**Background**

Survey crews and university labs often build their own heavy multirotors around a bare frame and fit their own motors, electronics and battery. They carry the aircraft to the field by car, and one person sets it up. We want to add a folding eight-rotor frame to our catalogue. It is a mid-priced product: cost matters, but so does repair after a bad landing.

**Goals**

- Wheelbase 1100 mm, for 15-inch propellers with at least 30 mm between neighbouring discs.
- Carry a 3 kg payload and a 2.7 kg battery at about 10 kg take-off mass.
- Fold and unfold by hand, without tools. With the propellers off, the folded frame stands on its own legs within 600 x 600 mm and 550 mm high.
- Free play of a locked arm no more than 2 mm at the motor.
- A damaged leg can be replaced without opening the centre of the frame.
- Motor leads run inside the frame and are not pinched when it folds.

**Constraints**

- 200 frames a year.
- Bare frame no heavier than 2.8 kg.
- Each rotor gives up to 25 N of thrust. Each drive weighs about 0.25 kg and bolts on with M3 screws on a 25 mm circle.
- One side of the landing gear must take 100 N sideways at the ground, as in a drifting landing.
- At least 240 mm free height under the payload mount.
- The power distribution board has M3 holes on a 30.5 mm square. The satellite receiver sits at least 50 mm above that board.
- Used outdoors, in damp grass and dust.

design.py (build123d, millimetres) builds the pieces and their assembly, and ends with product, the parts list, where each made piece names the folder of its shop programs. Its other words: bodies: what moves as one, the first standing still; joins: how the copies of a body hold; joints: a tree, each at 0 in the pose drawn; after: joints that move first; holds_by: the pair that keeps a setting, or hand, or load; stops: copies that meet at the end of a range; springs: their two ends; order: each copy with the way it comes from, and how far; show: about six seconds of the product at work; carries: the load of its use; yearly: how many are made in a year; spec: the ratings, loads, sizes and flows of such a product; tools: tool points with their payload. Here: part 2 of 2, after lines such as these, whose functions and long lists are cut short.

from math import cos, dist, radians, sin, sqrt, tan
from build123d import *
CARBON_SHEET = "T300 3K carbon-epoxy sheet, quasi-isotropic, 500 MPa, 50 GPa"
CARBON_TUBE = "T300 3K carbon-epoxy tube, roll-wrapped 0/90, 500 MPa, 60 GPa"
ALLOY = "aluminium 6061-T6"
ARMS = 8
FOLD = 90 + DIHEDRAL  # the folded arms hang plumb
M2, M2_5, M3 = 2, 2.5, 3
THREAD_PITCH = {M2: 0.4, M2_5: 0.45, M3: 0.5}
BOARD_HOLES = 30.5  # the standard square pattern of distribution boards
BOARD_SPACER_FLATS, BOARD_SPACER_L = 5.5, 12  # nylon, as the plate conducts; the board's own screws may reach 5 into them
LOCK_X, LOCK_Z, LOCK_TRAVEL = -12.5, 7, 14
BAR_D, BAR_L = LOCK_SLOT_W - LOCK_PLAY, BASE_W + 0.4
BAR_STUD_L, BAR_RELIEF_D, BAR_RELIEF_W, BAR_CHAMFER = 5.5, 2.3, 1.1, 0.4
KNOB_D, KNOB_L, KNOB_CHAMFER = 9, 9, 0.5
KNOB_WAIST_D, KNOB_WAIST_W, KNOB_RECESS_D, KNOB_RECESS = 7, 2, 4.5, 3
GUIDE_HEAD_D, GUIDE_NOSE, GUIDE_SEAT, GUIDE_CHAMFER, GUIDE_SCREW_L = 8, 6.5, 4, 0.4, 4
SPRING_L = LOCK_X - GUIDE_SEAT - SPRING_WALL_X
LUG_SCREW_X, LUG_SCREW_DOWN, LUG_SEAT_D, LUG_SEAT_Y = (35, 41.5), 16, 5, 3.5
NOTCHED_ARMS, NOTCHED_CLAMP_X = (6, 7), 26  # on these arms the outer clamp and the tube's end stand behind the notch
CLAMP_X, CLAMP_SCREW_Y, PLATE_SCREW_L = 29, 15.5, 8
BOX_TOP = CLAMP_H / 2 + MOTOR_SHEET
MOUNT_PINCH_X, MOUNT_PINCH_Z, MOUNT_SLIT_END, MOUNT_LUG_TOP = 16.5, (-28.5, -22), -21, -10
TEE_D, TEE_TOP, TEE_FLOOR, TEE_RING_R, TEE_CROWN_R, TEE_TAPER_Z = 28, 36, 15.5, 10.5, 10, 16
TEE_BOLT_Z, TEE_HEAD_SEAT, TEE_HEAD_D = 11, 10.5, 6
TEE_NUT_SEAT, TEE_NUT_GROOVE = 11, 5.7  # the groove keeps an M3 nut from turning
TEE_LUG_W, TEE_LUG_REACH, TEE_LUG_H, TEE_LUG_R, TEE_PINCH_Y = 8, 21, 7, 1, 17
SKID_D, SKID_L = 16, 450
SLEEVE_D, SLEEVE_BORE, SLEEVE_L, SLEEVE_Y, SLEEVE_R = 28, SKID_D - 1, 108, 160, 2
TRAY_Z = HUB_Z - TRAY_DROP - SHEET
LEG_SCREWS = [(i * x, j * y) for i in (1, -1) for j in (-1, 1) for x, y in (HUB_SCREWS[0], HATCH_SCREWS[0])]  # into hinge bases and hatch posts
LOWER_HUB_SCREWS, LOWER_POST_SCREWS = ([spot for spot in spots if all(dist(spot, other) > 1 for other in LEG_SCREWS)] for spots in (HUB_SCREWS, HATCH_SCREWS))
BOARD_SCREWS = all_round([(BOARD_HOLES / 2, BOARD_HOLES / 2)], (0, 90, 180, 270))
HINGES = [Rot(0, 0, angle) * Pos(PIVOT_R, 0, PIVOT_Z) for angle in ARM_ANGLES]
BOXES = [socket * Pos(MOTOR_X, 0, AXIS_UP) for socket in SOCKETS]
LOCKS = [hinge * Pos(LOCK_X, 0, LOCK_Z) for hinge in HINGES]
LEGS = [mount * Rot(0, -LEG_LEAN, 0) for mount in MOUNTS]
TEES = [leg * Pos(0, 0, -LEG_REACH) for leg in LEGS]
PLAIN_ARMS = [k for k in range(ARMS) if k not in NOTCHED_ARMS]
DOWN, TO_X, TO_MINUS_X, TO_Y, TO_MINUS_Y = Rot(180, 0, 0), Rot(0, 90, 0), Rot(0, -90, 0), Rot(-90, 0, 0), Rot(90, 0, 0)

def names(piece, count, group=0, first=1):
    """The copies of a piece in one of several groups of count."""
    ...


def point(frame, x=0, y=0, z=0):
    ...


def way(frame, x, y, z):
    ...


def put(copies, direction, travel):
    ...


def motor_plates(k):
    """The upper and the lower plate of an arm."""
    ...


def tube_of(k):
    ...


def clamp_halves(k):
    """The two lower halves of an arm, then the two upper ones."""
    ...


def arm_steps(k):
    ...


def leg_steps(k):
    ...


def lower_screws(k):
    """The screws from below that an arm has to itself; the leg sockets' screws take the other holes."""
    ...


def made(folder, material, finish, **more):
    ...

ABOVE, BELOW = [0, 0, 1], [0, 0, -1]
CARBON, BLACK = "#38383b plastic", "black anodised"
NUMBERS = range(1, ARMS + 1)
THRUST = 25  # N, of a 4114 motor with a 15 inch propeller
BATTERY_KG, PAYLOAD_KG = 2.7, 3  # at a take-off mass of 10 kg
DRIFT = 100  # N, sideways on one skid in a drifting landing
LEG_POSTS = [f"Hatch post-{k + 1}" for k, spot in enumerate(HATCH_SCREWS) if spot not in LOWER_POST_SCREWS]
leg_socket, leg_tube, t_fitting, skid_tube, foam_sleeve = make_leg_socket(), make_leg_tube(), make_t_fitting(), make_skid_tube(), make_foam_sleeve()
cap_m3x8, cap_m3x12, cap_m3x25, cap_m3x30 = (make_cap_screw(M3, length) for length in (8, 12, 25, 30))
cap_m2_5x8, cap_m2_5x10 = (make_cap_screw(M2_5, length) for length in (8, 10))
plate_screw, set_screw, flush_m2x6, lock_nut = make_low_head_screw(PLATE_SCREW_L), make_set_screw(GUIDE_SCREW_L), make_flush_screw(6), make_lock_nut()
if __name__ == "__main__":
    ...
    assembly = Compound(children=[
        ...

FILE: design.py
        *[leg * Pos(MOUNT_PINCH_X, -LUG_SEAT_Y, z) * TO_MINUS_Y * cap_m2_5x8 for leg in LEGS for z in MOUNT_PINCH_Z],  # Pinch screw
        *[tee * Pos(0, 0, TEE_FLOOR) * leg_tube for tee in TEES],  # Leg tube
        *[tee * t_fitting for tee in TEES],  # T fitting
        *[tee * Pos(TEE_HEAD_SEAT, 0, TEE_BOLT_Z) * TO_X * cap_m3x30 for tee in TEES],  # Skid bolt
        *[tee * Pos(-TEE_NUT_SEAT, 0, TEE_BOLT_Z) * TO_MINUS_X * Rot(0, 0, 90) * lock_nut for tee in TEES],  # Lock nut
        *[tee * Pos(LUG_SEAT_Y, TEE_PINCH_Y, TEE_TOP - TEE_LUG_H / 2) * TO_X * cap_m2_5x10 for tee in TEES],  # Foot screw
        *[tee * Pos(0, -SKID_L / 2, 0) * TO_Y * skid_tube for tee in TEES],  # Skid tube
        *[tee * Pos(0, y, 0) * TO_Y * foam_sleeve for tee in TEES for y in (-SLEEVE_Y, SLEEVE_Y)],  # Foam sleeve
    ])

# The frame is sold bare, so it has no drives, supply or cables. The buyer's leads run from the tray through a window of the bottom plate,
# then low through each hinge, clear of the lock: under the spring wall, past a cable tie, in the bridge's trough and under the pivot
# into the wire way, and along the tube to the motor box.
product = {
    "name": "Folding octocopter frame, 1100 mm",
    "yearly": 200,
    "pieces": {
        "Bottom plate": made("bottom_plate", CARBON_SHEET, CARBON),
        "Top plate": made("top_plate", CARBON_SHEET, CARBON),
        "Side wall": made("side_wall", CARBON_SHEET, CARBON),
        "Hatch": made("hatch", CARBON_SHEET, CARBON),
        "Deck": made("deck", CARBON_SHEET, CARBON),
        "Battery tray": made("battery_tray", CARBON_SHEET, CARBON),
        "Motor plate": made("motor_plate", CARBON_SHEET, CARBON),
        "Notched motor plate": made("notched_motor_plate", CARBON_SHEET, CARBON),
        "Arm tube": made("arm_tube", CARBON_TUBE, CARBON),
        "Short arm tube": made("short_arm_tube", CARBON_TUBE, CARBON),
        "Leg tube": made("leg_tube", CARBON_TUBE, CARBON),
        "Skid tube": made("skid_tube", CARBON_TUBE, CARBON),
        "Hatch post": made("hatch_post", ALLOY, BLACK),
        "Deck standoff": made("deck_standoff", ALLOY, BLACK),
        "Tray post": made("tray_post", ALLOY, BLACK),
        "Hinge base": made("hinge_base", ALLOY, BLACK),
        "Arm socket": made("arm_socket", ALLOY, BLACK),
        "Clamp half": made("clamp_half", ALLOY, BLACK),
        "Tapped clamp half": made("tapped_clamp_half", ALLOY, BLACK),
        "Leg socket": made("leg_socket", ALLOY, BLACK),
        "T fitting": made("t_fitting", ALLOY, BLACK),
        "Pivot pin": made("pivot_pin", "alloy steel 42CrMo4", "brass"),
        "Spring guide": made("spring_guide", "brass C360", "brass"),
        "Lock bar": made("lock_bar", "case-hardening steel 16MnCr5", "nickel", threads=[
            {"male": True, "d": M3, "pitch": THREAD_PITCH[M3], "from": [0, 0, side * (BAR_L / 2 + BAR_STUD_L)], "to": [0, 0, side * (BAR_L / 2 + BAR_RELIEF_W)]} for side in (-1, 1)]),
        "Lock knob": made("lock_knob", ALLOY, "#d0242a anodised", threads=[{"male": False, "d": M3, "pitch": THREAD_PITCH[M3], "from": [0, 0, 0], "to": [0, 0, KNOB_L - KNOB_RECESS]}]),
        "Lock spring": made("lock_spring", "stainless steel 304", "stainless steel"),
        "Foam sleeve": made("foam_sleeve", "foam", "black foam"),
        "Hub screw": {"bought": "ISO4762 M3x8", "finish": "stainless steel"},
        "Post screw": {"bought": "ISO7380 M3x8", "finish": "stainless steel"},
        "Hatch screw": {"bought": "ISO10642 M2x6", "finish": "stainless steel"},
        "Tray screw": {"bought": "ISO7380 M3x12", "finish": "stainless steel"},
        "Pivot screw": {"bought": "ISO7380 M3x6", "finish": "stainless steel"},
        "Pinch screw": {"bought": "ISO4762 M2.5x8", "finish": "stainless steel"},
        "Foot screw": {"bought": "ISO4762 M2.5x10", "finish": "stainless steel"},
        "Set screw": {"bought": "ISO4026 M3x4", "finish": "stainless steel"},
        "Plate screw": {"bought": "low-head socket screw DIN 7984 M3 x 8", "material": "stainless steel 304", "finish": "stainless steel", "grams": 0.65,
                        "threads": [{"male": True, "d": M3, "pitch": THREAD_PITCH[M3], "from": [0, 0, 0], "to": [0, 0, -PLATE_SCREW_L]}]},
        "Clamp bolt": {"bought": "ISO4762 M3x25", "finish": "stainless steel"},
        "Leg bolt": {"bought": "ISO4762 M3x12", "finish": "stainless steel"},
        "Skid bolt": {"bought": "ISO4762 M3x30", "finish": "stainless steel"},
        "Lock nut": {"bought": "ISO10511 M3", "finish": "stainless steel"},
        "Board spacer": {"bought": "hexagonal nylon spacer M3 x 12, tapped through", "material": "nylon", "finish": "#e6e3d6 plastic", "grams": 0.3,
                         "threads": [{"male": False, "d": M3, "pitch": THREAD_PITCH[M3], "from": [0, 0, 0], "to": [0, 0, BOARD_SPACER_L]}]},
    },
    "bodies": {
        "hub": ["Bottom plate-1"],
        **{f"arm {k + 1}": [f"Arm socket-{k + 1}", tube_of(k), *names("Pinch screw", 2, k), *clamp_halves(k), *motor_plates(k), *names("Clamp bolt", 4, k), *names("Plate screw", 4, k)] for k in range(ARMS)},
        **{f"lock {k + 1}": [f"Lock bar-{k + 1}", f"Spring guide-{k + 1}", f"Set screw-{k + 1}", *names("Lock knob", 2, k)] for k in range(ARMS)},
    },
    "joins": [
        *[[clamp, tube_of(k), "clamp"] for k in range(ARMS) for clamp in (f"Arm socket-{k + 1}", *clamp_halves(k))],
        *[[f"{clamp}-{n}", f"{held}-{n}", "clamp"] for n in (1, 2) for clamp, held in (("Leg socket", "Leg tube"), ("T fitting", "Leg tube"), ("T fitting", "Skid tube"))],
        *[[sleeve, f"Skid tube-{k + 1}", "press"] for k in range(2) for sleeve in names("Foam sleeve", 2, k)],
    ],
    "joints": [
        *[{"name": f"release {n}", "type": "slide", "on": "hub", "moves": f"lock {n}", "at": point(lock), "axis": way(lock, -1, 0, 0), "range": [0, LOCK_TRAVEL]} for n, lock in zip(NUMBERS, LOCKS)],
        *[{"name": f"fold {n}", "type": "hinge", "on": "hub", "moves": f"arm {n}", "at": point(hinge), "axis": way(hinge, 0, 1, 0), "range": [0, FOLD],
           "after": {f"release {n}": LOCK_TRAVEL}, "holds_by": [f"Lock bar-{n}", f"Arm socket-{n}"]} for n, hinge in zip(NUMBERS, HINGES)],
    ],
    "stops": [
        *[{"joint": f"fold {n}", "at": end, "between": [f"Arm socket-{n}", f"Hinge base-{n}"]} for n in NUMBERS for end in (0, FOLD)],
        *[{"joint": f"release {n}", "at": end, "between": [f"Lock bar-{n}", f"{stop}-{n}"]} for n in NUMBERS for end, stop in ((0, "Arm socket"), (LOCK_TRAVEL, "Hinge base"))],
    ],
    "springs": [{"copy": f"Lock spring-{n}", "from": [f"lock {n}", point(lock, -GUIDE_SEAT)], "to": ["hub", point(lock, -GUIDE_SEAT - SPRING_L)]} for n, lock in zip(NUMBERS, LOCKS)],
    "order": [
        {"put": ["Bottom plate-1"]},
        put(names("Board spacer", len(BOARD_SCREWS)), ABOVE, 10), put(names("Post screw", len(BOARD_SCREWS), first=3 * ARMS + len(LOWER_POST_SCREWS) + 1), BELOW, 12),
        put([post for post in names("Hatch post", ARMS) if post not in LEG_POSTS], ABOVE, 10), put(names("Post screw", len(LOWER_POST_SCREWS), first=3 * ARMS + 1), BELOW, 12),
        *[step for k in range(ARMS) for step in ({"group": f"arm {k + 1}", "steps": arm_steps(k)}, put(f"@arm {k + 1}", ABOVE, 45), put(lower_screws(k), BELOW, 12))],
        put(LEG_POSTS, ABOVE, 40), put(names("Leg socket", 2), BELOW, 20), put(names("Leg bolt", len(LEG_SCREWS)), BELOW, 16),
        {"group": "tray", "steps": [{"put": ["Battery tray-1"]}, put(names("Tray screw", 8), BELOW, 15), put(names("Lock nut", 8), ABOVE, 12), put(names("Tray post", 8), ABOVE, 10)]},
        put("@tray", BELOW, 30), put(names("Post screw", 8, 2), ABOVE, 12),
        put(names("Side wall", ARMS), ABOVE, 40), put("Top plate-1", ABOVE, 20), put(names("Hub screw", 4 * ARMS), ABOVE, 12),
        {"group": "deck", "steps": [{"put": ["Hatch-1"]}, put(names("Deck standoff", ARMS), ABOVE, 10), put(names("Post screw", ARMS, 0), BELOW, 12),
                                    put("Deck-1", ABOVE, 10), put(names("Post screw", ARMS, 1), ABOVE, 12)]},
        put("@deck", ABOVE, 20), put(names("Hatch screw", ARMS), ABOVE, 10),
        *leg_steps(0), *leg_steps(1),
    ],
    "show": [
        {"move": {f"release {n}": LOCK_TRAVEL for n in NUMBERS}, "seconds": 0.6},
        {"move": {f"fold {n}": FOLD for n in NUMBERS}, "seconds": 2.2},
        {"move": {f"fold {n}": 0 for n in NUMBERS[::2]}, "seconds": 1.4},
        {"move": {f"fold {n}": 0 for n in NUMBERS[1::2]}, "seconds": 1.4},
        {"move": {f"release {n}": 0 for n in NUMBERS}, "seconds": 0.4},
    ],
    "tools": [{"on": "Battery tray-1", "at": [0, 0, TRAY_Z], "payload_kg": PAYLOAD_KG}],
    "carries": [{"on": ["Battery tray-1"], "newtons": round(9.81 * (BATTERY_KG + PAYLOAD_KG))}],
    "spec": {
        "grams": 2600,
        "size": [None, None, 500],
        "mates": [["Bottom plate-1", f"holes {BOARD_HOLES}"]],
        "loads": [
            *[{"on": motor_plates(k)[0], "newtons": THRUST, "way": way(BOXES[k], 0, 0, 1), "at": point(BOXES[k], z=BOX_TOP)} for k in (PLAIN_ARMS[0], NOTCHED_ARMS[0])],
            {"on": "T fitting-1", "newtons": DRIFT, "way": [-1, 0, 0], "at": point(TEES[0])},
        ],
    },
}
